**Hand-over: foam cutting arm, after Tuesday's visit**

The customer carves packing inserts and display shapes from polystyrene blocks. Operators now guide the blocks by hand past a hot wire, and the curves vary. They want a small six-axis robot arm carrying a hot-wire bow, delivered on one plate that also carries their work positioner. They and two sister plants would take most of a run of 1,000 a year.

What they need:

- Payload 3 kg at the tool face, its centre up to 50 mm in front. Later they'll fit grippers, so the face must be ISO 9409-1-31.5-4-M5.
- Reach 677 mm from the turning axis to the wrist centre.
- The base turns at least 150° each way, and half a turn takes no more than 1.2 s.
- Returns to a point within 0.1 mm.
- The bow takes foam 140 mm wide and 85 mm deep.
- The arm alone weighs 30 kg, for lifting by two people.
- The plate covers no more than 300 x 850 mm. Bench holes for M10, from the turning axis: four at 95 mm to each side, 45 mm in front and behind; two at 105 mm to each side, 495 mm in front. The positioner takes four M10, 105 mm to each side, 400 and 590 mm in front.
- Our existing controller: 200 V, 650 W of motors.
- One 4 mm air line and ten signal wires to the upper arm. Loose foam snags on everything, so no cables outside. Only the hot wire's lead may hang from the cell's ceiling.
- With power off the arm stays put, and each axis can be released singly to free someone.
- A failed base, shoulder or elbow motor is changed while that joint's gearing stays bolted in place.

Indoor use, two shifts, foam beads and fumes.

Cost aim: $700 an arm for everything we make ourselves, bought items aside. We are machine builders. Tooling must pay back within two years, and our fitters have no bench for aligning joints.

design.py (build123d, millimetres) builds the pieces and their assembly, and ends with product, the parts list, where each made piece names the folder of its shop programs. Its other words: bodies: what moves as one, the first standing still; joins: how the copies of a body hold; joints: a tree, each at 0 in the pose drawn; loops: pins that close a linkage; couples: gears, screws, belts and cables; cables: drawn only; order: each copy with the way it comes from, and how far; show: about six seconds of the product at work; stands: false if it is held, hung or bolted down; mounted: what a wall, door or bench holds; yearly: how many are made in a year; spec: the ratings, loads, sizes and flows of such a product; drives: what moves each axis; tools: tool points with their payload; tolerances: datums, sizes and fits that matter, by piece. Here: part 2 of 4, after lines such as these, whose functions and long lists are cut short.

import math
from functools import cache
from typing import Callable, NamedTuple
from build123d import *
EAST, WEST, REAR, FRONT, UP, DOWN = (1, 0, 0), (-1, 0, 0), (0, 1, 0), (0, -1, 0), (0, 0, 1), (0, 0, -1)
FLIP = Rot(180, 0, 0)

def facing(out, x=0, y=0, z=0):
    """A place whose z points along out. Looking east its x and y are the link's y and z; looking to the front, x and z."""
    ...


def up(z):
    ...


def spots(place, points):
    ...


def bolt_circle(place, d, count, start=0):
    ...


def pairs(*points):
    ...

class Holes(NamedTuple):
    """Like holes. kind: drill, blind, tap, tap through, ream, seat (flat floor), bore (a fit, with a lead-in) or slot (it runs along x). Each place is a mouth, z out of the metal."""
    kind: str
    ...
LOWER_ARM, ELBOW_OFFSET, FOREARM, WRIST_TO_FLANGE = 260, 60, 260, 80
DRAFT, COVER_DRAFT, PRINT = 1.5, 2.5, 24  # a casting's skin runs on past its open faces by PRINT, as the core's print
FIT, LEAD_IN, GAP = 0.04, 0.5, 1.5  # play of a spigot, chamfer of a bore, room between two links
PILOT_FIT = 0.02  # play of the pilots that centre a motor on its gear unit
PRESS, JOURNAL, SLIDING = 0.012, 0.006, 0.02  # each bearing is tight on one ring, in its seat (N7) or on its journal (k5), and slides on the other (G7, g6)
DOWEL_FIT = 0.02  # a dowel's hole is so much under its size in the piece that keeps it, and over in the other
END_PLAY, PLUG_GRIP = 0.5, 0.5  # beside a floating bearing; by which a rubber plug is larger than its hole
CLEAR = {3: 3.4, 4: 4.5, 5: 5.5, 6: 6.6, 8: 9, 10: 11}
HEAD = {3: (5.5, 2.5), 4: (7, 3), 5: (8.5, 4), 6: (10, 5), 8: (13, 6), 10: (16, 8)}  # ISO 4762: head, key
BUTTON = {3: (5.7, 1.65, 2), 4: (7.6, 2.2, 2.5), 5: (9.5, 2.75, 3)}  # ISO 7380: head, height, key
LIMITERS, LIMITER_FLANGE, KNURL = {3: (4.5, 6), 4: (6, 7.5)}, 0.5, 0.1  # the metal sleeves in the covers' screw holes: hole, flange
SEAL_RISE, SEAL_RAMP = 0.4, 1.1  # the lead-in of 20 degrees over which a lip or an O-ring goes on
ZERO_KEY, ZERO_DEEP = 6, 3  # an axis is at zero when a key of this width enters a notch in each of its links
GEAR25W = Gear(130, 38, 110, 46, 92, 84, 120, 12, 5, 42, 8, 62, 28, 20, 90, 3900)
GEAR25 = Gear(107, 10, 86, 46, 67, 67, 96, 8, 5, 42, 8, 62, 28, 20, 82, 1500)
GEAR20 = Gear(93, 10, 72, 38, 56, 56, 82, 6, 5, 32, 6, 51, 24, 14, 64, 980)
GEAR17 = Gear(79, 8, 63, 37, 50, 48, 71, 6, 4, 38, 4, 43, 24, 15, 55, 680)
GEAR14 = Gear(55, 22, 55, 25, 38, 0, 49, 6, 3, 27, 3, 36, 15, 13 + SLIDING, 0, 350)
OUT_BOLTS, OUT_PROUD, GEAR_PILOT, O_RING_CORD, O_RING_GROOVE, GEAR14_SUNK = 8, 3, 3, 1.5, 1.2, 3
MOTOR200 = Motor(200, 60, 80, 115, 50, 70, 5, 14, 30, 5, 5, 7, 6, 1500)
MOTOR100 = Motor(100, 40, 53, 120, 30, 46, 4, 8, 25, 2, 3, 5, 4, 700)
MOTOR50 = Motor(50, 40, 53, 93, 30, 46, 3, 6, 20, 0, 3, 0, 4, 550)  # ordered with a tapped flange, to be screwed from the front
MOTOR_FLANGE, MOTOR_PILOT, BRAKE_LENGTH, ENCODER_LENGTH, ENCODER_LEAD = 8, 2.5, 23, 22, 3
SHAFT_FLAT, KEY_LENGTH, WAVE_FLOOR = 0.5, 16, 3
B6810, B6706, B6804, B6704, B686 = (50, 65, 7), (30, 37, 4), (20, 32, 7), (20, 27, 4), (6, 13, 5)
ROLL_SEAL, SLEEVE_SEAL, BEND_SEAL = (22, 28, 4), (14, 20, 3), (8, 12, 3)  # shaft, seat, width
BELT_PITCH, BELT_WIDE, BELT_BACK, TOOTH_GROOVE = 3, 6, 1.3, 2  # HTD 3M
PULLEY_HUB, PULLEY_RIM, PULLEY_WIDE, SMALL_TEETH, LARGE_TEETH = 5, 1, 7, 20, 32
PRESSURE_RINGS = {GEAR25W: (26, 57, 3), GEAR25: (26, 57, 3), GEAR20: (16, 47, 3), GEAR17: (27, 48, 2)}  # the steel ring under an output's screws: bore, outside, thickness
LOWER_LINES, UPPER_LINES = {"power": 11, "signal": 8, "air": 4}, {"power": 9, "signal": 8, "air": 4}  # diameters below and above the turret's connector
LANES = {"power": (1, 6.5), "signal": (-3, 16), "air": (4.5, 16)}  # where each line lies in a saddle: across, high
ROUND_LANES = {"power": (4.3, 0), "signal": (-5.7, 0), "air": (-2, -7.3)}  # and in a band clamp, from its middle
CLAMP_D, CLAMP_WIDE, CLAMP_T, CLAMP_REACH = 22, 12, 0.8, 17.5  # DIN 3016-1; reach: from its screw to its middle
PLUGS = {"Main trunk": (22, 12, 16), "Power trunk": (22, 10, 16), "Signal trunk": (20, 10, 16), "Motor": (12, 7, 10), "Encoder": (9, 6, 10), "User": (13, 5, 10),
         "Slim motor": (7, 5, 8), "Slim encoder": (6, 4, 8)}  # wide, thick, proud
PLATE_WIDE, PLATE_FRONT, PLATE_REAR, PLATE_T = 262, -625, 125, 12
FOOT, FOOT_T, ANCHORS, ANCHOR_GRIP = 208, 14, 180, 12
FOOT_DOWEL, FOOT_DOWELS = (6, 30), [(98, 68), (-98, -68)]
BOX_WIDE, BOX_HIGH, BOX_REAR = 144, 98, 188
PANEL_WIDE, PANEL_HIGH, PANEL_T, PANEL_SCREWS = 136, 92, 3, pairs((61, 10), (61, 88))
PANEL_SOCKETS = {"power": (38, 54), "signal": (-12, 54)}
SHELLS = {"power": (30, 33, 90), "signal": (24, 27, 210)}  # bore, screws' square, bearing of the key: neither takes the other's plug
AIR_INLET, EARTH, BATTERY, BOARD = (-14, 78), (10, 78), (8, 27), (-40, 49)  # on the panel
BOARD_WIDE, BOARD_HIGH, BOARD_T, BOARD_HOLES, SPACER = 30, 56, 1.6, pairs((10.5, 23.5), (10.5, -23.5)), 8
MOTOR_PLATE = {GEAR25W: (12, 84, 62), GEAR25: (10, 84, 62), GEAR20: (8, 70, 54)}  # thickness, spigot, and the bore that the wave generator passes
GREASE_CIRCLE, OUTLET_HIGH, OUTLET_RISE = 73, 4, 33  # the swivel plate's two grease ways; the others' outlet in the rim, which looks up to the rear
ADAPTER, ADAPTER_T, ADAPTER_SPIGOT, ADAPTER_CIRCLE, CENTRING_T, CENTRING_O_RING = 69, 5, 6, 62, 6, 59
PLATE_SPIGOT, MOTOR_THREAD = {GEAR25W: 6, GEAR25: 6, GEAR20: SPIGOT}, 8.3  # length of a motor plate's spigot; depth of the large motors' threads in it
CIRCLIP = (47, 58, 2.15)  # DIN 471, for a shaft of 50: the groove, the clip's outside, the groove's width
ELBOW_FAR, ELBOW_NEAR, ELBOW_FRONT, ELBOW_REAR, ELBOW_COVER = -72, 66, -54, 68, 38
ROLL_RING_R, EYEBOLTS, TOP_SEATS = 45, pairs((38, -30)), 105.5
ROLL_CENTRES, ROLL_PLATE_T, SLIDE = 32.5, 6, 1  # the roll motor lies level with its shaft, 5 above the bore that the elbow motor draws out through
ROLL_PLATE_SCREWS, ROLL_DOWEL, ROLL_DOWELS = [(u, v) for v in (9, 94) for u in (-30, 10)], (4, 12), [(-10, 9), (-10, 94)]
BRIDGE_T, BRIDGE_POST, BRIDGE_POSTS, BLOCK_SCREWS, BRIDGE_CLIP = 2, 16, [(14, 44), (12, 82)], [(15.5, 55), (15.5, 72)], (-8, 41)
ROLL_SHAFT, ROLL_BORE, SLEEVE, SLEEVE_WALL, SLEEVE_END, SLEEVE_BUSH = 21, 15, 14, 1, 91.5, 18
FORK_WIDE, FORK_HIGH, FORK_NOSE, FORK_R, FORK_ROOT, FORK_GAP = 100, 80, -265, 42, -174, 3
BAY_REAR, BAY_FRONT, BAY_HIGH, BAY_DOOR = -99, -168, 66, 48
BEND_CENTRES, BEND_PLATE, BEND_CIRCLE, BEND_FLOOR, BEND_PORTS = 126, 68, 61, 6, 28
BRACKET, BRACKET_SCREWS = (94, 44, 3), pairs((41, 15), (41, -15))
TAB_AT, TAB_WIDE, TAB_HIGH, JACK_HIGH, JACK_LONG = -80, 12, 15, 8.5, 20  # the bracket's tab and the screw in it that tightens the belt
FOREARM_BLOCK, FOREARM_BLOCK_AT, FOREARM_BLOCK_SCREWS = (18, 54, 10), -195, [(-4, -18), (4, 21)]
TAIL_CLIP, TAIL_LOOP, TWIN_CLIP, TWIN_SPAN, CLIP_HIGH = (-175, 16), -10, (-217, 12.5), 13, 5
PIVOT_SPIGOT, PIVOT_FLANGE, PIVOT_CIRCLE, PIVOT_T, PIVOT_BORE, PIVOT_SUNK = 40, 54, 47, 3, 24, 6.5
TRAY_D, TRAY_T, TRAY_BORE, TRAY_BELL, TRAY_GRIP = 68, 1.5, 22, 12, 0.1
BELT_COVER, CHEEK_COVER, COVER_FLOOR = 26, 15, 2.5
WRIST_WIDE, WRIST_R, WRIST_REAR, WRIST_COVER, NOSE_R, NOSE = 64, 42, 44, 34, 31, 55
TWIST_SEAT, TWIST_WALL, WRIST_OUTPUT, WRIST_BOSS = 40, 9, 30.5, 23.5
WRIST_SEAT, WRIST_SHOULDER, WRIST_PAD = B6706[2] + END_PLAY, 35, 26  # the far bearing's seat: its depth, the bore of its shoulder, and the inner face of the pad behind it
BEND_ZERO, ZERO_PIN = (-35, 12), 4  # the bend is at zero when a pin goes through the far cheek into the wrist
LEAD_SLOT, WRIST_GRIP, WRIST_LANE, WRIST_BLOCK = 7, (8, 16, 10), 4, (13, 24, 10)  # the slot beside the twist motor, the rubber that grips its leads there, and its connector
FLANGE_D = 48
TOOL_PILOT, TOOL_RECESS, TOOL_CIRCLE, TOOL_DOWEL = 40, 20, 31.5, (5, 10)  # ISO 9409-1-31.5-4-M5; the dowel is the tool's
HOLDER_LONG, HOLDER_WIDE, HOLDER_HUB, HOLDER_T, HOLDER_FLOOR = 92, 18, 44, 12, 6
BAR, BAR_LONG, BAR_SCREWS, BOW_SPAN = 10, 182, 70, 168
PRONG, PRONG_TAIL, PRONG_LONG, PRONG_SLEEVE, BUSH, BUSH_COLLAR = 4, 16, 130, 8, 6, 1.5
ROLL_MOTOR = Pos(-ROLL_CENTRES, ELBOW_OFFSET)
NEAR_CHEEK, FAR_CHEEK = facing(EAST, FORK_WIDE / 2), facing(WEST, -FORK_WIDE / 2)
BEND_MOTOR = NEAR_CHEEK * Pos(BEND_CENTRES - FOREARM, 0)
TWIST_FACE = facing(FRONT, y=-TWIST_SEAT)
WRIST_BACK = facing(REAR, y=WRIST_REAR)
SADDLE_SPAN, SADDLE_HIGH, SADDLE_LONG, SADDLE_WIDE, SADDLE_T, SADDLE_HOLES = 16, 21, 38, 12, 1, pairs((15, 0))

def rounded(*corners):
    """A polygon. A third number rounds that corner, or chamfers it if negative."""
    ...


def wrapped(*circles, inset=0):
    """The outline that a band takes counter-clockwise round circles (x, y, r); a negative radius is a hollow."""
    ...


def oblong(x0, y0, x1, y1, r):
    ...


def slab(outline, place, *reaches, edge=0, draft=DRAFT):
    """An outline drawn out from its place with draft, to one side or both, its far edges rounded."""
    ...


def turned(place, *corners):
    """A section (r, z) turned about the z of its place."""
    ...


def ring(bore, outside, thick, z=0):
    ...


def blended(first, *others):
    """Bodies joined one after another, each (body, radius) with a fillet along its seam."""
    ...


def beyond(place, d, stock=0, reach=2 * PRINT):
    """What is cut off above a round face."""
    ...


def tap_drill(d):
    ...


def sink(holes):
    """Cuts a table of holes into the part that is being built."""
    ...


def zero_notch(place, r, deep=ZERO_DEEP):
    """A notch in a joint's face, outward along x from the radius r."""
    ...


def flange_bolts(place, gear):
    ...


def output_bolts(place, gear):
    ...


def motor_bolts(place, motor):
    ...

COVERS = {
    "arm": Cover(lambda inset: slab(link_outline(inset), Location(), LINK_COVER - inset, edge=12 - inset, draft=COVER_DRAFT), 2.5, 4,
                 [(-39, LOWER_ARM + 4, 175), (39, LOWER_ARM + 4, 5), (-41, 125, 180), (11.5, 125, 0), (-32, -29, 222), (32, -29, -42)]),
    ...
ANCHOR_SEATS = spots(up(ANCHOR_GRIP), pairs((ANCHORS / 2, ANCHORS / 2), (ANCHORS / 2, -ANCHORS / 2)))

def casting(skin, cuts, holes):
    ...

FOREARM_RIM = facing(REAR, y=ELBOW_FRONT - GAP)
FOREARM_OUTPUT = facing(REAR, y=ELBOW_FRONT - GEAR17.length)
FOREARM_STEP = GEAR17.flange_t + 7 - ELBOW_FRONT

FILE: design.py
FOREARM_BLOCK_SEAT = FAR_CHEEK * Pos(FOREARM_BLOCK_AT, 0)
NOSE_PLUGS = [Pos(FORK_WIDE / 2 - 7, FORK_NOSE) * Rot(dip, 0, 0) * facing(FRONT, y=-FORK_R) for dip in (24, -10)]
PIVOT_SEAT = FAR_CHEEK * Pos(-FOREARM, 0, -PIVOT_SUNK)
NOSE_HOLES = {"plug thread": Holes("tap", 5, 7, NOSE_PLUGS)}
FOREARM_HOLES = {
    "cup": Holes("seat", GEAR17.flange + 2 * GAP, FOREARM_STEP + ELBOW_FRONT - GAP, [FOREARM_RIM]),
    "floor": Holes("seat", GEAR17.body + 2 * GAP, 2, [FOREARM_OUTPUT * up(4)]),
    "zero notch": zero_notch(FOREARM_RIM * Rot(0, 0, 30), ROLL_RING_R - 6),
    "zero hole": Holes("drill", ZERO_PIN, 16, [FAR_CHEEK * Pos(-FOREARM, 0) * Pos(*BEND_ZERO)]),
    "harness threads": Holes("tap", 3, 7, spots(FAR_CHEEK, [TAIL_CLIP, TWIN_CLIP]) + spots(FOREARM_BLOCK_SEAT, FOREARM_BLOCK_SCREWS)),
    "output recess": Holes("bore", GEAR17.boss, 2, [FOREARM_OUTPUT * up(2)]),
    "output holes": Holes("drill", CLEAR[4], ELBOW_FRONT - GEAR17.length - BAY_REAR, output_bolts(FOREARM_OUTPUT, GEAR17)),
    "sleeve hole": Holes("ream", SLEEVE + 0.1, ELBOW_FRONT - GEAR17.length - BAY_REAR, [FOREARM_OUTPUT]),
    "bend bore": Holes("bore", GEAR14.flange, 17, [NEAR_CHEEK * Pos(-FOREARM, 0)]),
    "bend threads": Holes("tap", 3, 10, bolt_circle(NEAR_CHEEK * Pos(-FOREARM, 0), BEND_CIRCLE, 4, 45)),
    "near threads": Holes("tap", 3, 7, spots(NEAR_CHEEK, COVERS["belt"].notches) + spots(BEND_MOTOR, BRACKET_SCREWS)),
    "pivot recess": Holes("seat", PIVOT_FLANGE + 1, PIVOT_SUNK, [PIVOT_SEAT * up(PIVOT_SUNK)]),
    "pivot bore": Holes("bore", PIVOT_SPIGOT, 17 - PIVOT_SUNK, [PIVOT_SEAT]),
    "far threads": Holes("tap", 3, 7, spots(FAR_CHEEK, COVERS["cheek"].notches)),
    "pivot threads": Holes("tap through", 3, (FORK_WIDE - WRIST_WIDE) / 2 - FORK_GAP - PIVOT_SUNK, bolt_circle(PIVOT_SEAT, PIVOT_CIRCLE, 4, 45)),
}


@cache
def forearm_skin():
    half, corner, rim = FORK_WIDE / 2 + 2, FORK_HIGH / 2 - 11, GAP - ELBOW_FRONT
    fork = slab(wrapped((FORK_NOSE, 0, FORK_R + 1), (-85, -corner - 3, 12), (-85, corner, 12)), facing(EAST), half, -half)
    root = turned(facing(FRONT) * Rot(0, 0, 90), (0, rim - PRINT), (ROLL_RING_R + 1, rim - PRINT), (ROLL_RING_R + 1, 84, 30), (34, 135), (0, 135))
    return blended(fork, (root, 3))


def forearm_core(stock=0):
    half, floor, gap = FORK_WIDE / 2, GEAR17.length - ELBOW_FRONT - 4, WRIST_WIDE / 2 + FORK_GAP
    step, mouth, bay = FOREARM_STEP - 2, GEAR17.flange / 2 - 0.5, oblong(BAY_FRONT, -BAY_HIGH / 2, BAY_REAR + 1, BAY_HIGH / 2, 6)
    with BuildPart() as core:
        add(slab(bay, facing(EAST), half + 2, -half - 2, draft=0))
        for cheek in (NEAR_CHEEK, FAR_CHEEK):
            add(slab(bay, cheek * up(2), PRINT))
        add(turned(facing(FRONT, y=BAY_REAR), (0, -3), (25, -3), (25, stock), (0, stock)), mode=Mode.SUBTRACT)
        add(beyond(facing(FRONT, y=BAY_FRONT), BAY_DOOR, -2, 12))
        add(slab(oblong(-gap, FORK_NOSE - FORK_R - PRINT, gap, FORK_ROOT, 5), Location(), FORK_R + PRINT, -FORK_R - PRINT, draft=0))
        add(turned(facing(FRONT), (0, 50), (mouth, 50), (mouth, step, 2), (GEAR17.body / 2 + 3, step, 2), (GEAR17.body / 2 + 3, floor, 3), (0, floor)))
    return core.part


def forearm_trim(stock=0):
    return [beyond(FOREARM_RIM, 130, stock)]


def make_forearm():
    return casting(forearm_skin(), [*forearm_trim(), beyond(NEAR_CHEEK, 700), beyond(FAR_CHEEK, 700), forearm_core()], FOREARM_HOLES | NOSE_HOLES)


# Wrist body

WRIST_NOSE = facing(FRONT, y=-NOSE)
WRIST_FLANKS = facing(EAST, WRIST_WIDE / 2), facing(WEST, -WRIST_WIDE / 2)
TWIST_PORT = facing(DOWN, 0, 4 - TWIST_SEAT, -36.5)
CHIN_HOLES = {"grease way": Holes("drill", tap_drill(4), 22, [TWIST_PORT]), "port thread": Holes("tap", 4, 7.5, [TWIST_PORT])}
WRIST_HOLES = {
    "output recess": Holes("bore", GEAR14.boss, WRIST_WIDE / 2 - WRIST_OUTPUT, [facing(EAST, WRIST_WIDE / 2)]),
    "output threads": Holes("tap through", 3, WRIST_OUTPUT - WRIST_BOSS, output_bolts(facing(EAST, WRIST_OUTPUT), GEAR14)),
    "bearing seat": Holes("bore", B6706[1] + SLIDING, WRIST_SEAT, [WRIST_FLANKS[1]]),
    "shoulder's bore": Holes("seat", WRIST_SHOULDER, 3, [WRIST_FLANKS[1] * up(-WRIST_SEAT)]),
    "zero hole": Holes("blind", ZERO_PIN, 6, [WRIST_FLANKS[1] * Pos(*BEND_ZERO)]),
    "zero notch": zero_notch(WRIST_NOSE * Rot(0, 0, 180), GEAR14.circle / 2),
    "twist bore": Holes("bore", GEAR14.flange, NOSE - TWIST_SEAT, [WRIST_NOSE]),
    "motor pilot": Holes("bore", MOTOR50.pilot, TWIST_WALL + 3, [TWIST_FACE]),
    "twist threads": Holes("tap", 3, 6.8, flange_bolts(TWIST_FACE, GEAR14)),
    "motor seats": Holes("seat", 6, 3.5, motor_bolts(TWIST_FACE, MOTOR50)),
    "motor holes": Holes("drill", CLEAR[3], TWIST_WALL - 3.5, motor_bolts(TWIST_FACE * up(-3.5), MOTOR50)),
    "lead slot": Holes("slot", 6, WRIST_GRIP[2], [WRIST_BACK * Pos(MOTOR50.square / 2 + LEAD_SLOT - 3, -10) * Rot(0, 0, 90)], 20),
    "cover threads": Holes("tap", 3, 7, spots(WRIST_BACK, COVERS["wrist"].notches)),
}


@cache
def wrist_skin():
    end = WRIST_REAR + PRINT
    flank = wrapped((0, 0, WRIST_R), (-41, -26, 9), (0, -2, WRIST_R - 2), (end, -20, 8), (end, 20, 8))
    nose = turned(facing(FRONT) * Rot(0, 0, 90), (0, 10), (NOSE_R, 10), (NOSE_R, NOSE + PRINT), (0, NOSE + PRINT))
    return blended(slab(flank, facing(EAST), WRIST_WIDE / 2 + 2, -WRIST_WIDE / 2 - 2, edge=7), (nose, 3))


def wrist_core(stock=0):
    half, wall = WRIST_WIDE / 2 - 5, TWIST_WALL - TWIST_SEAT
    with BuildPart() as core:
        add(slab(rounded((wall - 1, -23, 4), (-10, -35, 20), (32, -27, 4), (32, 27, 4), (-10, 36, 20), (wall - 1, 23, 4)), facing(EAST), half, -half, edge=3, draft=0))
        add(slab(oblong(-22.5, -22.5, 22.5, 22.5, 8), WRIST_BACK, -20, 5, draft=0))
        add(slab(oblong(-half, -16, half - 1.5, 16, 3), WRIST_BACK, -20, 5, draft=0))
        add(turned(facing(EAST), (0, WRIST_BOSS), (20, WRIST_BOSS), (24, half + 1), (0, half + 1)), mode=Mode.SUBTRACT)
        add(turned(facing(WEST), (0, WRIST_PAD), (21, WRIST_PAD), (24, half + 1), (0, half + 1)), mode=Mode.SUBTRACT)
        add(slab(oblong(-21, -21, 21, 21, 9), facing(REAR, y=wall + stock), -5, draft=0), mode=Mode.SUBTRACT)
    return core.part


def wrist_trim(stock=0):
    return [beyond(WRIST_NOSE, 130, stock), beyond(WRIST_BACK, 130, stock)]


def make_wrist_body():
    return casting(wrist_skin(), [*wrist_trim(), *[beyond(flank, 200) for flank in WRIST_FLANKS], wrist_core()], WRIST_HOLES | CHIN_HOLES)


PIVOT_TOP, PIVOT_END = PIVOT_T - PIVOT_SUNK, (WRIST_WIDE - FORK_WIDE) / 2 - B6706[2]


def wrist_pivot_section():
    """The hollow pin in the far cheek; its flange and screws lie sunk under the coil tray. It brings its bearing along, which floats in the wrist,
    caught between the pin's shoulder and that of the seat."""
    shoulder, spigot, journal = PIVOT_END + B6706[2], (PIVOT_SPIGOT - FIT) / 2, (B6706[0] + JOURNAL) / 2
    return [(PIVOT_BORE / 2, PIVOT_END, -LEAD_IN), (journal, PIVOT_END, -LEAD_IN), (journal, shoulder), (journal + 1, shoulder), (journal + 1, shoulder + GAP),
            (spigot, shoulder + GAP, -LEAD_IN), (spigot, -PIVOT_SUNK), (PIVOT_FLANGE / 2, -PIVOT_SUNK), (PIVOT_FLANGE / 2, PIVOT_TOP, -LEAD_IN), (PIVOT_BORE / 2, PIVOT_TOP, -5)]


PIVOT_HOLES = {"screw holes": Holes("drill", CLEAR[3], PIVOT_T, bolt_circle(up(PIVOT_TOP), PIVOT_CIRCLE, 4, 45))}


def round_piece(section, holes):
    with BuildPart() as piece:
        revolve(Plane.XZ * rounded(*section), Axis.Z)
        if holes:
            sink(holes)
    return piece.part


def make_wrist_pivot():
    return round_piece(wrist_pivot_section(), PIVOT_HOLES)


def coil_tray_section():
    bore, r = TRAY_BORE / 2, (PIVOT_BORE + TRAY_GRIP) / 2
    return [(bore, PIVOT_END, -0.3), (r, PIVOT_END, -0.3), (r, -8), (r + 8, 0), (TRAY_D / 2, 0), (TRAY_D / 2, TRAY_T, -LEAD_IN), (bore, TRAY_T, TRAY_BELL)]


def make_coil_tray():
    """Lines the pivot, opens in a bell, and is the floor on which the coils of the twist motor's leads open and close."""
    return round_piece(coil_tray_section(), {})


FLANGE_T = WRIST_TO_FLANGE - TWIST_SEAT - GEAR14.length
FLANGE_VENT = up(-5)
# The flange is screwed on from inside the gear's cup, so that its tool face stays whole. The unit's own screws pass the scallops, one of which takes the zero key
FLANGE_HOLES = {
    "gear threads": Holes("tap", 3, 7, output_bolts(up(-FLANGE_T) * FLIP, GEAR14)),
    "scallops": Holes("slot", ZERO_KEY, FLANGE_T + GAP - 3.7, flange_bolts(up(-FLANGE_T - GAP) * FLIP, GEAR14), 4),
    "tool threads": Holes("tap", 5, 8, bolt_circle(Location(), TOOL_CIRCLE, 4, 45)),
    "grease outlet": Holes("tap through", 4, FLANGE_T - 5, [FLANGE_VENT]),
    "dowel hole": Holes("ream", TOOL_DOWEL[0] + DOWEL_FIT / 2, FLANGE_T, [Pos(0, TOOL_CIRCLE / 2)]),  # H7, and open for any tool's dowel
}


def tool_flange_section():
    back, pilot = -FLANGE_T - GAP, (TOOL_PILOT - FIT / 2) / 2
    return [(0, -FLANGE_T), (GEAR14.boss / 2, -FLANGE_T), (GEAR14.boss / 2, back, -0.3), (FLANGE_D / 2, back, -LEAD_IN), (FLANGE_D / 2, -4, -1), (pilot, -4),
            (pilot, 0, -LEAD_IN), (TOOL_RECESS / 2, 0, -0.3), (TOOL_RECESS / 2, -5), (0, -5)]


def make_tool_flange():
    return round_piece(tool_flange_section(), FLANGE_HOLES)


# Drive pieces

def plate_floor(gear):
    """The floor of the recess for the gear unit's pilot."""
    return MOTOR_PLATE[gear][0] - GEAR_PILOT - (2 if gear is GEAR25W else 0.5)


def motor_plate_section(gear):
    """Lies between casting and gear unit. z = 0 lies on the casting.
    With the lid, or the cable arm and trunnion, off, the motor draws out of it backward with its wave generator, while the joint stays bolted up."""
    thick, spigot, bore = MOTOR_PLATE[gear]
    back, floor, r = -PLATE_SPIGOT[gear], plate_floor(gear), (spigot - FIT) / 2
    return [(bore / 2, back + SEAL_RAMP), (bore / 2 + SEAL_RISE, back), (r, back, -LEAD_IN), (r, 0), (gear.flange / 2, 0, -LEAD_IN), (gear.flange / 2, thick, -LEAD_IN),
            (gear.pilot / 2, thick, -LEAD_IN), (gear.pilot / 2, floor), (bore / 2, floor)]


SWIVEL_GREASE = bolt_circle(up(-PLATE_SPIGOT[GEAR25W]) * FLIP, GREASE_CIRCLE, 2)


def grease_outlet(gear):
    return Rot(0, 0, -OUTLET_RISE) * facing(EAST, gear.flange / 2, 0, OUTLET_HIGH)


def outlet_holes(gear):
    """Grease goes in at the middle of the output, through the cup and the wave generator, and out here."""
    places = [grease_outlet(gear)]
    return {"grease way": Holes("drill", tap_drill(4), (gear.flange - MOTOR_PLATE[gear][2]) / 2 + 0.5, places), "outlet thread": Holes("tap", 4, 7, places)}


def motor_plate_holes(gear):
    """The motor's threads are blind, so that no grease passes them."""
    back, thick = up(-PLATE_SPIGOT[gear]) * FLIP, MOTOR_PLATE[gear][0]
    tapped = Holes("tap", 3, 6, bolt_circle(back, ADAPTER_CIRCLE, 4, 45)) if gear is GEAR20 else Holes("tap", MOTOR200.bolt, MOTOR_THREAD, motor_bolts(back, MOTOR200))
    holes = {"unit holes": Holes("drill", CLEAR[gear.bolt], thick, flange_bolts(FLIP, gear)), "motor threads": tapped}
    if gear is GEAR25W:
        holes["grease threads"] = Holes("tap through", 5, PLATE_SPIGOT[gear] + plate_floor(gear), SWIVEL_GREASE)
    return holes


def make_swivel_motor_plate():
    return round_piece(motor_plate_section(GEAR25W), motor_plate_holes(GEAR25W))


def make_large_motor_plate():
    return round_piece(motor_plate_section(GEAR25), motor_plate_holes(GEAR25) | outlet_holes(GEAR25))


def make_small_motor_plate():
    return round_piece(motor_plate_section(GEAR20), motor_plate_holes(GEAR20) | outlet_holes(GEAR20))


def pressure_ring(gear):
    """Spreads the output screws' full preload over the casting, at 45 to 150 MPa against its yield of 165 or more; the joint then grips 2.4 times the drive's peak or more."""
    bore, outside, thick = PRESSURE_RINGS[gear]
    with BuildPart() as piece:
        with BuildSketch():
            Circle(outside / 2)
            Circle(bore / 2, mode=Mode.SUBTRACT)
            with Locations(*output_bolts(Location(), gear)):
                Circle(CLEAR[gear.out_bolt] / 2, mode=Mode.SUBTRACT)
        extrude(amount=thick)
    return piece.part


def make_large_pressure_ring():
    return pressure_ring(GEAR25)


def make_small_pressure_ring():
    return pressure_ring(GEAR20)


def make_roll_pressure_ring():
    return pressure_ring(GEAR17)


CENTRING_GROOVE = (MOTOR_PLATE[GEAR25][2] - 2 * O_RING_GROOVE, MOTOR_PLATE[GEAR25][2], 2, 2)  # floor, outside, width, from the motor


def centring_ring_section():
    bore, r = MOTOR200.pilot / 2, (MOTOR_PLATE[GEAR25][2] - PILOT_FIT) / 2
    return [(bore, 0, -0.3), (r, 0, -0.3), (r, CENTRING_T, -LEAD_IN), (bore, CENTRING_T, -0.3)]


def make_centring_ring():
    """Widens a large motor's pilot to the bore of its plate, and seals in it with an O-ring, since the motor's square flange doesn't cover that bore."""
    with BuildPart() as piece:
        revolve(Plane.XZ * rounded(*centring_ring_section()), Axis.Z)
        add(ring(*CENTRING_GROOVE), mode=Mode.SUBTRACT)
    return piece.part


ADAPTER_HOLES = {"screw holes": Holes("drill", CLEAR[3], ADAPTER_T, bolt_circle(FLIP, ADAPTER_CIRCLE, 4, 45)),
                 "motor threads": Holes("tap", MOTOR100.bolt, 6.2, motor_bolts(FLIP, MOTOR100))}


def motor_adapter_section():
    bore, spigot, end = MOTOR100.pilot / 2, (MOTOR_PLATE[GEAR20][2] - PILOT_FIT) / 2, ADAPTER_T + ADAPTER_SPIGOT
    return [(bore, 0, -LEAD_IN), (ADAPTER / 2, 0, -0.3), (ADAPTER / 2, ADAPTER_T, -0.3), (spigot, ADAPTER_T), (spigot, end, -LEAD_IN), (bore, end, -LEAD_IN)]


def make_motor_adapter():
    """Carries the elbow motor, whose flange is smaller than its wave generator."""
    return round_piece(motor_adapter_section(), ADAPTER_HOLES)


BEND_SKIRT = WRIST_OUTPUT + GEAR14.length - FORK_WIDE / 2
BEND_BOSS = B686[2] + 0.5 + BEND_SEAL[2]
BEND_PLATE_HOLES = {
    "grease ports": Holes("tap through", 4, BEND_FLOOR, bolt_circle(up(-BEND_FLOOR) * FLIP, BEND_PORTS, 2, 90)),
    "unit holes": Holes("drill", CLEAR[3], BEND_FLOOR, flange_bolts(up(-BEND_FLOOR) * FLIP, GEAR14)),
    "screw holes": Holes("drill", CLEAR[3], BEND_FLOOR + BEND_SKIRT, bolt_circle(up(-BEND_FLOOR) * FLIP, BEND_CIRCLE, 4, 45)),
}


def bend_plate_section():
    seat, seal = (B686[1] + SLIDING) / 2, BEND_SEAL[1] / 2
    return [(seal, -BEND_BOSS, -0.3), (seal + 3, -BEND_BOSS, -LEAD_IN), (seal + 3, -BEND_FLOOR), (BEND_PLATE / 2, -BEND_FLOOR, -LEAD_IN), (BEND_PLATE / 2, BEND_SKIRT, -LEAD_IN),
            (GEAR14.flange / 2, BEND_SKIRT, -LEAD_IN), (GEAR14.flange / 2, 0), (seat, 0, -0.3), (seat, -B686[2]), (seal, -B686[2])]


def make_bend_plate():
    return round_piece(bend_plate_section(), BEND_PLATE_HOLES)


TRACK = PULLEY_HUB + PULLEY_RIM  # where a pulley's teeth begin
TRACK_END = TRACK + PULLEY_WIDE
PULLEY_SCREWS = {"Motor": (MOTOR50.shaft, PULLEY_HUB / 2), "Roll": (B6704[0], PULLEY_HUB / 2), "Bend": (B686[0], TRACK + PULLEY_WIDE / 2)}  # shaft, height

def tip_radius(teeth):
    return round(teeth * BELT_PITCH / (2 * math.pi) - 0.38, 2)


def make_pulley(name, teeth, hub=True, rims=False):
    """A catalogue pulley. Only the motors' have rims, so that a belt slides onto the driven one from its end."""
    # The grooves are drawn as plain rounds
    (shaft, screw), tip = PULLEY_SCREWS[name], tip_radius(teeth)
    bore, outside = shaft + SLIDING, shaft / 2 + 4 if hub else tip
    with BuildPart() as pulley:
        with BuildSketch(Plane.XY.offset(TRACK)):
            Circle(tip)
            Circle(bore / 2, mode=Mode.SUBTRACT)
            with PolarLocations(tip - 0.2, teeth, 180 / teeth):
                Circle(TOOTH_GROOVE / 2, mode=Mode.SUBTRACT)
        extrude(amount=PULLEY_WIDE)
        if hub:
            add(ring(bore, 2 * outside, TRACK))
        if rims:
            add([ring(bore, 2 * round(tip + 2.5), PULLEY_RIM, z) for z in (PULLEY_HUB, TRACK_END)])
        sink({"set screw thread": Holes("tap through", 3, outside - shaft / 2 + 0.5, [facing(EAST, outside, 0, screw)])})
    return pulley.part


def shaft_flat(d, low, high):
    return slab(oblong(d / 2 - SHAFT_FLAT, -d, d + 5, d, 1), up(low), high - low, draft=0)


def seal_ramp(r, z, way, rise):
    """A seal's lead-in goes through (r, z) and widens along way: the point on it that lies rise further out."""
    return r + rise, z + way * rise * SEAL_RAMP / SEAL_RISE


BEND_PULLEY_OFF, ROLL_PULLEY_OFF = 8.5, ROLL_PLATE_T + 0.5  # from the motor's flange
WAVE_SCREW = {GEAR17: 11, GEAR14: 9}  # height of a wave generator's set screw
BEND_GEAR_Z = BEND_SKIRT - BEND_PULLEY_OFF
FLAT_LONG = 6
BEND_FLATS = (BEND_GEAR_Z - WAVE_SCREW[GEAR14], PULLEY_SCREWS["Bend"][1])
BEND_TRACK = (BEND_GEAR_Z + B686[2], TRACK - SEAL_RAMP)


def bend_shaft_section(stock=0):
    """The collar between bearing and pulley is the seal's track: 50 HRC, plunge ground. stock: what is left for the grinder."""
    r, collar, end = (B686[0] + JOURNAL) / 2 + stock, BEND_SEAL[0] / 2, BEND_GEAR_Z - GEAR14.cup_depth - B686[2]
    return [(0, end), (r, end, -LEAD_IN - stock), (r, BEND_TRACK[0]), (collar + stock, BEND_TRACK[0], -0.3 - stock), seal_ramp(collar, BEND_TRACK[1], -1, stock),
            (collar - SEAL_RISE, TRACK), (r, TRACK), (r, TRACK_END + 1, -LEAD_IN - stock), (0, TRACK_END + 1)]


def make_bend_shaft():
    with BuildPart() as shaft:
        revolve(Plane.XZ * rounded(*bend_shaft_section()), Axis.Z)
        add([shaft_flat(B686[0], z - FLAT_LONG / 2, z + FLAT_LONG / 2) for z in BEND_FLATS], mode=Mode.SUBTRACT)
    return shaft.part


ROLL_SPAN = ELBOW_REAR - ELBOW_FRONT
ROLL_FRONT, ROLL_SHOULDER, ROLL_REAR = 15, -GEAR_PILOT - 0.5 - B6804[2], -ROLL_SPAN - ROLL_PULLEY_OFF - TRACK_END
ROLL_FLATS = (WAVE_SCREW[GEAR17], -ROLL_SPAN - ROLL_PULLEY_OFF - PULLEY_HUB / 2)
PULLEY_BEARING_OFF = ROLL_PLATE_T - B6704[2]  # from the housing's back: it is pressed on until it lies flush with the roll plate
ROLL_TRACK, ROLL_STEP = (ROLL_SHOULDER - ROLL_SEAL[2] - 2, ROLL_SHOULDER), END_PLAY - ROLL_SPAN - PULLEY_BEARING_OFF


def roll_shaft_section(stock=0):
    """Both inner rings turn under the belt's pull, and are tight on their journals; the rear bearing floats in the roll plate.
    The shaft goes through its seal rear end first: two lead-ins lift the lip onto the track, which is 50 HRC and plunge ground."""
    front, rear, body, track = (B6804[0] + JOURNAL) / 2 + stock, (B6704[0] + JOURNAL) / 2, ROLL_SHAFT / 2, ROLL_SEAL[0] / 2
    return [(ROLL_BORE / 2, ROLL_REAR), (rear + stock, ROLL_REAR, -LEAD_IN - stock), seal_ramp(rear, ROLL_STEP, 1, stock), seal_ramp(rear, ROLL_STEP, 1, body - rear),
            seal_ramp(track, ROLL_TRACK[0], 1, body - track), seal_ramp(track, ROLL_TRACK[0], 1, stock), (track + stock, ROLL_SHOULDER),
            (front, ROLL_SHOULDER), (front, ROLL_FRONT, -LEAD_IN - stock), (ROLL_BORE / 2, ROLL_FRONT)]


def make_roll_shaft():
    with BuildPart() as shaft:
        revolve(Plane.XZ * rounded(*roll_shaft_section()), Axis.Z)
        add([shaft_flat(B6804[0], z - FLAT_LONG / 2, z + FLAT_LONG / 2) for z in ROLL_FLATS], mode=Mode.SUBTRACT)
    return shaft.part


def cable_sleeve_section(stock=0):
    r, bore, length = SLEEVE / 2, SLEEVE / 2 - SLEEVE_WALL, SLEEVE_END - BAY_REAR
    return [(bore, 0, -0.4), (r - SEAL_RISE, 0), seal_ramp(r, SEAL_RAMP, 1, stock), (r + stock, length, -0.3 - stock), (bore, length, -0.4)]


def make_cable_sleeve():
    """Turns with the forearm, and keeps the leads off the fast roll shaft. It is 48 HRC and ground, as its seal's track; its rear end runs in the bridge's bush."""
    return round_piece(cable_sleeve_section(), {})


BRIDGE = ROLL_PLATE_T + BRIDGE_POST  # its height above the housing's back


def sleeve_bush_section():
    """Lies captive between sleeve and bridge. Its lip keeps the leads off the sleeve's edge. z = 0 lies on the bridge's underside."""
    r, bore, lip, floor = SLEEVE_BUSH / 2 - 0.1, SLEEVE / 2 + 0.1, SLEEVE / 2 - SLEEVE_WALL - 0.1, SLEEVE_END + 0.3 - ELBOW_REAR - BRIDGE
    return [(bore, -1, -0.3), (r + 1, -1), (r + 1, 0), (r, 0), (r, BRIDGE_T + 1, -0.3), (lip, BRIDGE_T + 1, 0.8), (lip, floor), (bore, floor)]


def make_sleeve_bush():
    return round_piece(sleeve_bush_section(), {})


BRIDGE_HOLES = {"connector threads": Holes("tap through", 3, BRIDGE_T, spots(up(BRIDGE_T), [*BLOCK_SCREWS, BRIDGE_CLIP]))}


def make_sleeve_bridge():
    """Stands on two posts behind the roll pulley, which it screens from the leads, and carries the sleeve's bush, the leads' clip and the elbow's connector."""
    with BuildPart() as bridge:
        with BuildSketch():
            add(rounded((-34, 24, 8), (19.5, 24, 3), (19.5, 88, 3), (6, 88, 4), (-34, 66, 8)))
            with Locations((0, ELBOW_OFFSET)):
                Circle(SLEEVE_BUSH / 2, mode=Mode.SUBTRACT)
            with Locations(*BRIDGE_POSTS):
                Circle(CLEAR[3] / 2, mode=Mode.SUBTRACT)
        extrude(amount=BRIDGE_T)
        sink(BRIDGE_HOLES)
    return bridge.part


ROLL_MOTOR_BOLTS = motor_bolts(ROLL_MOTOR, MOTOR50)
ROLL_PLATE_HOLES = {
    "bearing seat": Holes("bore", B6704[1] + SLIDING, ROLL_PLATE_T + 0.5, [Pos(0, ELBOW_OFFSET, ROLL_PLATE_T)]),
    "screw holes": Holes("drill", CLEAR[4], ROLL_PLATE_T, spots(up(ROLL_PLATE_T), ROLL_PLATE_SCREWS)),
    "dowel holes": Holes("ream", ROLL_DOWEL[0] - DOWEL_FIT, ROLL_PLATE_T, spots(up(ROLL_PLATE_T), ROLL_DOWELS)),
    "post threads": Holes("tap through", 3, ROLL_PLATE_T, spots(up(ROLL_PLATE_T), BRIDGE_POSTS)),
}


def roll_plate_outline():
    """The motor slides in its slots to tighten the belt. Beside the plate the housing's back stays open for the harness and a hand."""
    with BuildSketch() as outline:
        add(rounded((-36, 3, 6), (19, 3, 6), (19, 98, 6), (-36, 98, 6), (-40, 83, 12), (-54, 81, 3), (-54, 36, 6)))
        with Locations(ROLL_MOTOR):
            SlotCenterToCenter(2 * SLIDE, MOTOR50.pilot + 0.2, mode=Mode.SUBTRACT)
        with Locations(*[place.position for place in ROLL_MOTOR_BOLTS]):
            SlotCenterToCenter(2 * SLIDE, CLEAR[3], mode=Mode.SUBTRACT)
    return outline.sketch


def make_roll_plate():
    with BuildPart() as plate:
        extrude(roll_plate_outline(), ROLL_PLATE_T)
        sink(ROLL_PLATE_HOLES)
    return plate.part


BRACKET_HOLES = {"jack thread": Holes("tap through", 3, BRACKET[2], [facing(WEST, TAB_AT, 0, JACK_HIGH)])}


def bend_bracket_outline(tongue):
    """Flat, with the tongue reaching to that x."""
    with BuildSketch() as outline:
        half, side, neck = BRACKET[0] / 2, BRACKET[1] / 2, TAB_WIDE / 2
        upper = [(half, side, 5), (-half, side, 5), (-half, neck, 5), (tongue, neck)]
        add(rounded(*upper, *[(u, -v, *r) for u, v, *r in upper[::-1]]))
        Circle(MOTOR50.pilot / 2 + 0.15, mode=Mode.SUBTRACT)
        with PolarLocations(MOTOR50.circle / 2, 4, 45):
            Circle(CLEAR[3] / 2, mode=Mode.SUBTRACT)
        with Locations(*BRACKET_SCREWS):
            SlotCenterToCenter(2 * SLIDE, CLEAR[3], mode=Mode.SUBTRACT)
    return outline.sketch


def make_bend_bracket():
    """Carries the bend motor. A screw in its tab bears on the bend plate, and slides it along the forearm to tighten the belt."""
    t = BRACKET[2]
    root = TAB_AT + 3 * t
    with BuildPart() as bracket:
        extrude(bend_bracket_outline(root), t)
        extrude(Plane.XZ * rounded((root, 0), (root, t), (TAB_AT + t, t, t), (TAB_AT + t, TAB_HIGH), (TAB_AT, TAB_HIGH), (TAB_AT, 0, 2 * t)), TAB_WIDE / 2, both=True)
        sink(BRACKET_HOLES)
    return bracket.part


# Sheet pieces and the board

POSITIONER_HOLES = pairs((105, -400), (105, -590))
BENCH_HOLES = pairs((95, 45), (95, -45), (105, -495))  # for six M10 up through the bench: reaching sideways, the arm would tip the plate
PLATE_HOLES = {"threads": Holes("tap through", 10, PLATE_T, [place * up(PLATE_T - ANCHOR_GRIP) for place in ANCHOR_SEATS] + spots(up(PLATE_T), POSITIONER_HOLES + BENCH_HOLES)),
               "dowel holes": Holes("ream", FOOT_DOWEL[0] - DOWEL_FIT, PLATE_T, spots(up(PLATE_T), FOOT_DOWELS))}


def make_cell_plate():
    with BuildPart() as plate:
        extrude(oblong(-PLATE_WIDE / 2, PLATE_FRONT, PLATE_WIDE / 2, PLATE_REAR, 6), PLATE_T)
        sink(PLATE_HOLES)
    return plate.part


SOCKET_SCREWS = [(u + du * SHELLS[line][1] / 2, v + dv * SHELLS[line][1] / 2) for line, (u, v) in PANEL_SOCKETS.items() for du, dv in pairs((1, 1), (1, -1))]
BOARD_POSTS = [(BOARD[0] + u, BOARD[1] + v) for u, v in BOARD_HOLES]
CLIP_HOLES = pairs((10, 0))
PANEL_HOLES = {
    "small threads": Holes("tap through", 3, PANEL_T, spots(up(PANEL_T), SOCKET_SCREWS + BOARD_POSTS) + spots(Pos(*BATTERY, PANEL_T), CLIP_HOLES)),
    "earth thread": Holes("tap through", 4, PANEL_T, [Pos(*EARTH, PANEL_T)]),
    "air thread": Holes("tap through", 5, PANEL_T, [Pos(*AIR_INLET, PANEL_T)]),
}


def make_connector_panel():
    with BuildPart() as panel:
        with BuildSketch():
            with Locations((0, BOX_HIGH / 2)):
                RectangleRounded(PANEL_WIDE, PANEL_HIGH, 5)
            for line, spot in PANEL_SOCKETS.items():
                with Locations(spot):
                    Circle(SHELLS[line][0] / 2, mode=Mode.SUBTRACT)
            with Locations(*PANEL_SCREWS):
                Circle(CLEAR[4] / 2, mode=Mode.SUBTRACT)
        extrude(amount=PANEL_T)
        sink(PANEL_HOLES)
    return panel.part


def make_cable_saddle():
    t, half, end, high = SADDLE_T, SADDLE_SPAN / 2, SADDLE_LONG / 2, SADDLE_HIGH
    right = [(half, high, t), (half, 0, 2 * t), (end, 0), (end, t), (half + t, t, t), (half + t, high + t, 2 * t)]
    with BuildPart() as saddle:
        extrude(Plane.XZ * rounded(*right, *[(-u, *rest) for u, *rest in right[::-1]]), SADDLE_WIDE / 2, both=True)
        sink({"screw holes": Holes("drill", CLEAR[4], t, spots(up(t), SADDLE_HOLES))})
    return saddle.part


def make_battery_board():
    with BuildPart() as board:
        with BuildSketch():
            Rectangle(BOARD_WIDE, BOARD_HIGH)
            with Locations(*BOARD_HOLES):
                Circle(1.6, mode=Mode.SUBTRACT)
        extrude(amount=BOARD_T)
    return board.part


# Hot-wire bow

BAR_SPOTS, PRONG_SPOTS = ([(0, way * span / 2) for way in (1, -1)] for span in (BAR_SCREWS, BOW_SPAN))
HOLDER_SPIGOT, WIRE_HOLE, WIRE_FROM_TIP = 3, 1.5, 3
HOLDER_HOLES = {
    "head seats": Holes("seat", 9.5, HOLDER_T - HOLDER_FLOOR, bolt_circle(up(HOLDER_T), TOOL_CIRCLE, 4, 45)),
    "screw holes": Holes("drill", CLEAR[5], HOLDER_FLOOR, bolt_circle(up(HOLDER_FLOOR), TOOL_CIRCLE, 4, 45)),
    "dowel hole": Holes("ream", TOOL_DOWEL[0] - DOWEL_FIT, HOLDER_FLOOR, [Pos(0, TOOL_CIRCLE / 2, HOLDER_FLOOR)]),
    "bar threads": Holes("tap through", 4, HOLDER_FLOOR, spots(up(HOLDER_FLOOR), BAR_SPOTS)),
}
BAR_HOLES = {"screw holes": Holes("drill", CLEAR[4], BAR, spots(up(BAR), BAR_SPOTS)), "bush holes": Holes("ream", BUSH, BAR, spots(up(BAR), PRONG_SPOTS))}


def holder_outline():
    with BuildSketch() as outline:
        Circle(HOLDER_HUB / 2)
        RectangleRounded(HOLDER_WIDE, HOLDER_LONG, 2)
        fillet(outline.vertices().sort_by_distance((0, 0, 0)).filter_by(lambda v: abs(v.X) < HOLDER_WIDE)[:4], 8)
    return outline.sketch


def make_bow_holder():
    with BuildPart() as holder:
        extrude(holder_outline(), HOLDER_T)
        with Locations(up(HOLDER_FLOOR + BAR / 2)):
            Box(BAR + 0.2, HOLDER_LONG + 2, BAR, mode=Mode.SUBTRACT)
        r = (TOOL_RECESS - FIT) / 2
        add(turned(Location(), (0, -HOLDER_SPIGOT), (r, -HOLDER_SPIGOT, -LEAD_IN), (r, 0), (0, 0)))
        sink(HOLDER_HOLES)
    return holder.part


def make_bow_bar():
    with BuildPart() as bar:
        with BuildSketch():
            Rectangle(BAR, BAR_LONG)
        extrude(amount=BAR)
        sink(BAR_HOLES)
    return bar.part


def prong_bush_section():
    bore, r = (PRONG + SLIDING) / 2, (BUSH - SLIDING) / 2
    return [(bore, 0.5 - BAR / 2), (r, 0.5 - BAR / 2, -0.3), (r, 0), (BAR / 2 - 0.5, 0), (BAR / 2 - 0.5, BUSH_COLLAR), (bore, BUSH_COLLAR)]


def make_prong_bush():
    """Two of them insulate each prong from the bar. Steel washers bring the nuts' 1.5 kN onto their collars at 30 MPa, a fifth of what the laminate bears."""
    return round_piece(prong_bush_section(), {})


def make_prong():
    """Spring wire, and the bow's spring. The cutting wire goes through its hole: turned by its tail nuts like a tuning peg, it winds the wire taut, and the front nut locks it."""
    with BuildPart() as prong:
        with BuildSketch():
            Circle(PRONG / 2)
        extrude(amount=PRONG_LONG)
        chamfer(prong.edges().filter_by(GeomType.CIRCLE), LEAD_IN)
        sink({"wire hole": Holes("drill", WIRE_HOLE, PRONG + 2, [facing(REAR, 0, PRONG / 2 + 1, PRONG_LONG - WIRE_FROM_TIP)])})
    return prong.part


# Bought units

def make_gear_housing(gear, from_input=False):
    """Circular spline and the outer ring of the output bearing. from_input: the version whose screws all go in from the input side."""
    bore, seat, front, r = gear.cup / 2 + 0.2, gear.boss / 2 + 0.05, gear.length - OUT_PROUD, (gear.flange - FIT) / 2
    race, groove = (gear.cup_depth + front - 2) / 2, (gear.o_ring + O_RING_CORD) / 2
    back = [(bore, 0), (r, 0, -0.3), (r, front, -LEAD_IN)]
    if gear.pilot:
        pilot = (gear.pilot - PILOT_FIT) / 2
        back = [(bore, -GEAR_PILOT), (pilot, -GEAR_PILOT, -0.3), (pilot, 0), (groove - 1, 0), (groove - 1, O_RING_GROOVE), (groove + 1, O_RING_GROOVE), (groove + 1, 0),
                (r, 0), (r, gear.flange_t), (gear.body / 2, gear.flange_t), (gear.body / 2, front, -LEAD_IN)]
    holes = {"screw holes": Holes("drill", CLEAR[gear.bolt], gear.flange_t, flange_bolts(up(gear.flange_t), gear))}
    if from_input:
        holes = {"threads": Holes("tap through", gear.bolt, 8, flange_bolts(FLIP, gear))}
    elif not gear.pilot:
        holes["head seats"] = Holes("seat", 5.7, GEAR14_SUNK, flange_bolts(up(front), gear))
    return round_piece([*back, (seat + 2, front), (seat + 2, front - 2), (seat, front - 2), (seat, race + 2), (seat + 2, race), (seat, race - 2),
                        (seat, gear.cup_depth - 0.3), (bore, gear.cup_depth - 0.3)], holes)


def output_thread_depth(gear):
    return gear.length - gear.cup_depth - 3


def make_flexspline(gear, from_input=False):
    """The flexible cup with the inner ring of the output bearing and the output flange."""
    r, boss, race = gear.cup / 2, (gear.boss - FIT) / 2, (gear.cup_depth + gear.length - OUT_PROUD - 2) / 2
    hole = ("drill", CLEAR[gear.out_bolt], gear.length - gear.cup_depth) if from_input else ("tap through", gear.out_bolt, output_thread_depth(gear))
    return round_piece([(r - 0.8, 0.5), (r, 0.5), (r, gear.cup_depth), (boss, gear.cup_depth), (boss, race - 2), (boss + 2, race), (boss, race + 2), (boss, gear.length, -0.3),
                        (gear.bore / 2, gear.length), (gear.bore / 2, gear.cup_depth), (r - 0.8, gear.cup_depth)],
                       {"output holes": Holes(*hole, output_bolts(up(gear.length), gear))})


def make_lip_seal(gear):
    return ring(gear.boss, gear.boss + 4.1, 2, gear.length - OUT_PROUD - 2)


def make_shaft_seal(seal):
    shaft, seat, wide = seal[0] / 2 - 0.1, seal[1] / 2 + 0.05, seal[2]
    return turned(Location(), (shaft + 0.5, 0), (seat, 0, -0.3), (seat, wide, -0.3), (shaft + 0.5, wide), (shaft, wide - 0.8), (shaft, wide - 1.2))


def wave_cam(gear, hub):
    r, thick = gear.cup / 2 - 1, round(gear.cup / 6)
    return [(r, 0.5, -0.3), (r, thick, -LEAD_IN), (hub, thick)]


def make_wave_generator(gear, motor, standoff):
    """Sits on the motor's key or flat, and is screwed against the end of its shaft."""
    # An Oldham coupling between hub and cam takes up the 0.03 that the pilots may leave; drawn as one piece
    r, reach = motor.shaft / 2, motor.shaft_length - standoff
    with BuildPart() as wave:
        add(turned(Location(), (CLEAR[motor.end_screw] / 2, -2), (r + 6, -2), (r + 6, 0.5), *wave_cam(gear, r + 6), (r + 6, reach + WAVE_FLOOR), (CLEAR[motor.end_screw] / 2, reach + WAVE_FLOOR)))
        with BuildSketch(Plane.XY.offset(-2)):
            Circle(r + 0.01)
            with Locations((r, 0)):
                if motor.key:
                    Rectangle(motor.key, motor.key + 0.02)
                else:
                    Rectangle(2 * SHAFT_FLAT - 0.02, motor.shaft, mode=Mode.SUBTRACT)
        extrude(amount=reach + 2, mode=Mode.SUBTRACT)
    return wave.part


def make_open_wave_generator(gear, bore, back, nose, front):
    """Sits on a through shaft, against its bearing, with a set screw. Its nose holds the sleeve's seal, or stops the shaft's second bearing."""
    r, z = bore / 2, WAVE_SCREW[gear]
    return round_piece([(r + 0.01, -back), (r + 1, -back), (r + 1, 0.5), *wave_cam(gear, r + 4), (r + 4, z + 3), (r + nose, z + 3), (r + nose, front), (r + 0.01, front)],
                       {"thread": Holes("tap through", 3, 4.5, [facing(EAST, r + 4, 0, z)])})


def outlet_size(motor):
    return 12, motor.lead + 1, 14


def outlet_place(motor, which):
    """The middle of the moulded outlet that grips a motor's power (and brake) or encoder lead."""
    x, z = (7, ENCODER_LENGTH + 9) if which == "power" else (-7, ENCODER_LENGTH / 2)
    return Pos(x, (motor.square + outlet_size(motor)[1]) / 2, z - motor.length)


def make_stator(motor):
    rear, journal, room = ENCODER_LENGTH - motor.length, motor.shaft / 2 + 0.03, motor.square / 4 + 0.4
    with BuildPart() as stator:
        with BuildSketch():
            Rectangle(motor.square, motor.square)
            Circle(motor.corners / 2, mode=Mode.INTERSECT)
        extrude(amount=rear)
        if motor.ear:
            r = HEAD[motor.bolt][0] / 2 + 0.5
            add([slab(wrapped((0, 0, r), (20, 0, r + 13)), at, rear, draft=0) for at in motor_bolts(up(-motor.ear), motor)], mode=Mode.SUBTRACT)
        add(ring(motor.shaft + 2, motor.pilot - PILOT_FIT, MOTOR_PILOT))
        with Locations(outlet_place(motor, "power")):
            Box(*outlet_size(motor))
        add(turned(Location(), (0, rear), (motor.square / 2 - 3, rear), (motor.square / 2 - 3, rear + BRAKE_LENGTH - 5), (journal, rear + BRAKE_LENGTH - 5), (journal, rear + BRAKE_LENGTH),
                   (room, rear + BRAKE_LENGTH), (room, -MOTOR_FLANGE), (journal, -MOTOR_FLANGE), (journal, 0), (0, 0)), mode=Mode.SUBTRACT)
        hole = ("drill", CLEAR[motor.bolt], motor.ear) if motor.ear else ("tap through", motor.bolt, MOTOR_FLANGE)
        sink({"mounting holes": Holes(*hole, motor_bolts(Location(), motor))})
    return stator.part


def make_rotor(motor):
    r, magnets, rear, end = motor.shaft / 2, motor.square / 4, ENCODER_LENGTH - motor.length, motor.shaft_length
    with BuildPart() as rotor:
        add(turned(Location(), (0, rear - 10), (r, rear - 10), (r, rear + 1), (magnets + 5, rear + 1), (magnets + 5, rear + 3), (r, rear + 3), (r, rear + BRAKE_LENGTH + 0.1),
                   (magnets, rear + BRAKE_LENGTH + 0.1), (magnets, -MOTOR_FLANGE - 0.1), (r, -MOTOR_FLANGE - 0.1), (r, end, -0.3),
                   (motor.end_screw / 2, end), (motor.end_screw / 2, end - 11), (0, end - 11)))
        add(make_key(motor) if motor.key else shaft_flat(motor.shaft, 5, end + 1), mode=Mode.SUBTRACT)
    return rotor.part


def make_brake(motor):
    return ring(motor.shaft + 2, motor.square - 6, BRAKE_LENGTH - 8.2, ENCODER_LENGTH - motor.length + 3.2)


def make_encoder(motor):
    r, rim, front = 0.3 * motor.square + 4, motor.square / 2 - 1, ENCODER_LENGTH - motor.length
    wide, high, long = outlet_size(motor)
    with BuildPart() as encoder:
        add(turned(Location(), (0, -motor.length), (r, -motor.length, 2), (r, front - 2), (rim, front - 2), (rim, front), (motor.shaft / 2 + 0.5, front), (motor.shaft / 2 + 0.5, front - 11), (0, front - 11)))
        with Locations(outlet_place(motor, "encoder") * Pos(0, -7)):
            Box(wide, high + 14, long)
    return encoder.part


def make_key(motor):
    """DIN 6885 A, where it lies in the motor's shaft."""
    with BuildPart() as key:
        with BuildSketch(facing(EAST, motor.shaft / 2 - 0.6 * motor.key, 0, motor.shaft_length - 2 - KEY_LENGTH / 2)):
            SlotOverall(KEY_LENGTH, motor.key, rotation=90)
        extrude(amount=motor.key)
    return key.part


def ball_row(bearing, play=0):
    # A bearing's balls are drawn as one ring, fast to the inner race
    bore, outside, wide = bearing
    return up(wide / 2) * Torus(bore / 2 + 0.2 * (outside - bore), 0.12 * (outside - bore) + play, mode=Mode.PRIVATE)


def make_inner_ring(bearing):
    bore, outside, wide = bearing
    with BuildPart() as inner:
        add(ring(bore, bore + 0.32 * (outside - bore), wide))
        add(ball_row(bearing))
    return inner.part


def make_outer_ring(bearing):
    bore, outside, wide = bearing
    r = bore / 2 + 0.16 * (outside - bore) + 0.25
    with BuildPart() as outer:
        add(turned(Location(), (r, 0), (outside / 2, 0, -0.3), (outside / 2, wide, -0.3), (r, wide)))
        add(ball_row(bearing, 0.03), mode=Mode.SUBTRACT)
    return outer.part


def make_circlip():
    with BuildPart() as clip:
        with BuildSketch():
            with Locations((0, 1)):
                Circle(CIRCLIP[1] / 2 - 1.5)
            Circle(CIRCLIP[0] / 2, mode=Mode.SUBTRACT)
            with Locations((0, -CIRCLIP[0] / 2)):
                Rectangle(4, 12, mode=Mode.SUBTRACT)
        extrude(amount=CIRCLIP[2] - 0.15)
    return clip.part


def make_o_ring(bore):
    with BuildPart() as o_ring:
        Torus((bore + O_RING_CORD) / 2, O_RING_CORD / 2)
    return o_ring.part


def make_belt(centres, teeth):
    """Round the motor's pulley at the origin and the driven one on +x."""
    # Only the belt's back is drawn, without its teeth
    wheels = [(0, 0, tip_radius(SMALL_TEETH)), (centres, 0, tip_radius(teeth))]
    with BuildPart() as belt:
        with BuildSketch(Plane.XY.offset((TRACK + TRACK_END - BELT_WIDE) / 2)):
            add(wrapped(*wheels, inset=-BELT_BACK))
            add(wrapped(*wheels), mode=Mode.SUBTRACT)
        extrude(amount=BELT_WIDE)
    return belt.part


def hexagon(place, across, high, mode):
    with BuildSketch() as flats:
        RegularPolygon(across / 2, 6, major_radius=False)
    extrude(place * flats.sketch, high, mode=mode)


@cache
def make_screw(name):
    kind, size = name.split(" M")
    d, length = map(int, size.split("x"))
    shank = [(0, -length), (d / 2, -length, -min(0.12 * d, 0.6)), (d / 2, 0)]
    with BuildPart() as screw:
        if kind == "Cap screw":
            head, key = HEAD[d]
            add(turned(Location(), *shank, (head / 2, 0), (head / 2, d, -d / 10), (0, d)))
            hexagon(up(d), key, -0.55 * d, Mode.SUBTRACT)
        elif kind == "Button screw":
            head, high, key = BUTTON[d]
            add(turned(Location(), *shank, (head / 2, 0), (head / 2, high / 4), (0.4 * head, 0.65 * high), (0.6 * key, high), (0, high)))
            hexagon(up(high), key, -0.6 * high, Mode.SUBTRACT)
        elif kind == "Set screw":
            add(turned(Location(), *shank, (0, 0)))
            hexagon(Location(), d / 2, -d / 2, Mode.SUBTRACT)
        else:
            add(turned(Location(), *shank, (0, 0)))
            hexagon(Location(), HEAD[d][0], 5.3, Mode.ADD)
    return screw.part


def make_nut(d):
    with BuildPart() as nut:
        hexagon(Location(), *NUTS[d], Mode.ADD)
        Hole(d / 2)
    return nut.part


def make_limiter(d):
    """Pressed into a cover's floor, it takes the screw's whole preload down to the casting; its flange holds the cover."""
    # The knurl is drawn plain, at its tips
    bore, r, flange, top = CLEAR[d] / 2, (LIMITERS[d][0] + KNURL) / 2, LIMITERS[d][1] / 2, COVER_FLOOR + LIMITER_FLANGE
    return turned(Location(), (bore, 0), (r, 0), (r, COVER_FLOOR), (flange, COVER_FLOOR), (flange, top), (bore, top))


def make_washer(d):
    return ring(*WASHERS[d])


def make_dowel(d, length):
    return turned(Location(), (0, 0), (d / 2, 0, -d / 10), (d / 2, length, -d / 10), (0, length))


def make_spacer(d, length, stud):
    with BuildPart() as spacer:
        hexagon(Location(), HEAD[d][0], length, Mode.ADD)
        add(turned(Location(), (0, -stud), (d / 2, -stud), (d / 2, 0), (0, 0)))
        sink({"thread": Holes("tap through", d, 2 * d, [up(length)])})
    return spacer.part


def make_prong_sleeve():
    bore, r, long = (PRONG - PLUG_GRIP) / 2, PRONG_SLEEVE / 2, 90
    return turned(Location(), (bore, 0), (r - 1, 0), (r, 8), (r, long - 14), (r - 1.3, long), (bore, long))


def make_eyebolt():
    with BuildPart() as eyebolt:
        add(turned(Location(), (0, -11), (3, -11, -LEAD_IN), (3, 0), (7, 0), (7, 2), (3.5, 5), (0, 5)))
        with Locations(facing(FRONT, z=13.5)):
            Torus(9.5, 2.4)
    return eyebolt.part


def make_stud_part(head, high, d, length, edge, bore=0):
    """A round head on a shank: plugs, the cable bush and the user socket."""
    return turned(Location(), (bore / 2, -length), (d / 2, -length, -LEAD_IN), (d / 2, 0), (head / 2, 0), (head / 2, high, edge), (bore / 2, high))


AIR_THREAD, AIR_TAIL = 10, 17


def make_air_fitting():
    """Goes through a wall: a push-in socket outside, a barb for the harness's tube inside."""
    return turned(Location(), (1, -AIR_TAIL), (1.3, -AIR_TAIL), (1.75, 3 - AIR_TAIL), (1.5, 3 - AIR_TAIL), (1.5, -AIR_THREAD), (2.5, -AIR_THREAD), (2.5, 0), (6, 0), (6, 4, 1), (2, 4), (2, 1), (1, 1))


FITTING_THREAD, FITTING_HIGH, NIPPLE_THREAD = 4, 12, 5.5


def make_grease_nipple():
    # Its ball and spring are left out
    with BuildPart() as nipple:
        hexagon(Location(), 9, 3, Mode.ADD)
        add(turned(Location(), (0, -NIPPLE_THREAD), (4, -NIPPLE_THREAD, -LEAD_IN), (4, 3), (2.5, 4.5), (2.5, 6), (3.25, 7.5), (2, 10.5), (0, 10.5)))
        Hole(1)
    return nipple.part


def make_grease_fitting(d):
    """A push-in stud for a tube of 4."""
    return make_stud_part(d + 3, FITTING_HIGH, d, FITTING_THREAD, 1, 2.5)


def make_saddle_insert(play):
    """Slit, with a hole for each line: tight in the rubber grip, which the saddle squeezes by a tenth, and loose in the guide. It stands out at both ends, so that no line meets steel."""
    with BuildPart() as grip:
        with BuildSketch(Plane.XZ):
            add(rounded((-SADDLE_SPAN / 2, 0), (SADDLE_SPAN / 2, 0), *[(u, v, SADDLE_T) for u, v in pairs((SADDLE_SPAN / 2, SADDLE_HIGH))]))
            for line, d in UPPER_LINES.items():
                with Locations(LANES[line]):
                    Circle((d + play) / 2, mode=Mode.SUBTRACT)
        extrude(amount=SADDLE_WIDE / 2 + 2, both=True)
    return grip.part


CLAMP_MIDDLE = (CLAMP_REACH, CLAMP_D / 2 + CLAMP_T)


def make_band_clamp():
    """Its screw stands at the origin, and the lines run along y. It is sprung open to go round them, and is drawn closed."""
    with BuildPart() as clamp:
        with BuildSketch(Plane.XZ):
            add(oblong(-CLAMP_WIDE / 2, 0, CLAMP_REACH - 3, 2 * CLAMP_T, 0.3))
            with Locations(CLAMP_MIDDLE):
                Circle(CLAMP_D / 2 + CLAMP_T)
                Circle(CLAMP_D / 2, mode=Mode.SUBTRACT)
        extrude(amount=CLAMP_WIDE / 2, both=True)
        sink({"screw hole": Holes("drill", CLEAR[5], 2 * CLAMP_T, [up(2 * CLAMP_T)])})
    return clamp.part


def make_round_grip(lines):
    """Slit rubber with a tight hole for each line, which a band clamp squeezes."""
    with BuildPart() as grip:
        with BuildSketch(Plane.XZ), Locations(CLAMP_MIDDLE):
            Circle((CLAMP_D + PLUG_GRIP) / 2)
            for line, d in lines.items():
                with Locations(ROUND_LANES[line]):
                    Circle((d - PLUG_GRIP) / 2, mode=Mode.SUBTRACT)
        extrude(amount=CLAMP_WIDE / 2 + 2, both=True)
    return grip.part


def make_lead_clip(*loops):
    """Its screw stands at the origin; each loop (y, d) closes on leads that run along x."""
    with BuildPart() as clip:
        with BuildSketch(Plane.YZ):
            ends = [-4, 4] + [y for y, _ in loops]
            add(oblong(min(ends), 0, max(ends), COVER_FLOOR, 0.5))
            for y, d in loops:
                add(oblong(y - d / 2 - 1, 0, y + d / 2 + 1, CLIP_HIGH + d / 2 + 1, d / 2))
                with Locations((y, CLIP_HIGH)):
                    Circle(d / 2 - 0.1, mode=Mode.SUBTRACT)
        extrude(amount=4, both=True)
        sink({"screw hole": Holes("drill", CLEAR[3], COVER_FLOOR, [up(COVER_FLOOR)])})
    return clip.part


def make_panel_socket(line):
    bore, square, key = SHELLS[line]
    r = bore / 2
    with BuildPart() as socket:
        with BuildSketch():
            RectangleRounded(square + 8, square + 8, 4)
            with GridLocations(square, square, 2, 2):
                Circle(CLEAR[3] / 2, mode=Mode.SUBTRACT)
        extrude(amount=3)
        add(turned(Location(), (0, -13), (r - 0.2, -13, -1), (r - 0.2, 1), (r + 2, 1), (r + 2, 19, -LEAD_IN), (r, 19), (r, 8), (0, 8)))
        with Locations(Rot(0, 0, key) * Pos(r - 0.5, 0, 13)):
            Box(2, 2, 10)
        with Locations(up(11)), PolarLocations(r - 4, 12):
            Cylinder(0.7, 6)
    return socket.part


def plug_outline(kind, play=0):
    """One cut corner keys it, and each kind has a size of its own."""
    x, y = (size / 2 + play for size in PLUGS[kind][:2])
    return rounded((-x, -y), (x, -y), (x, y, -2), (-x, y))
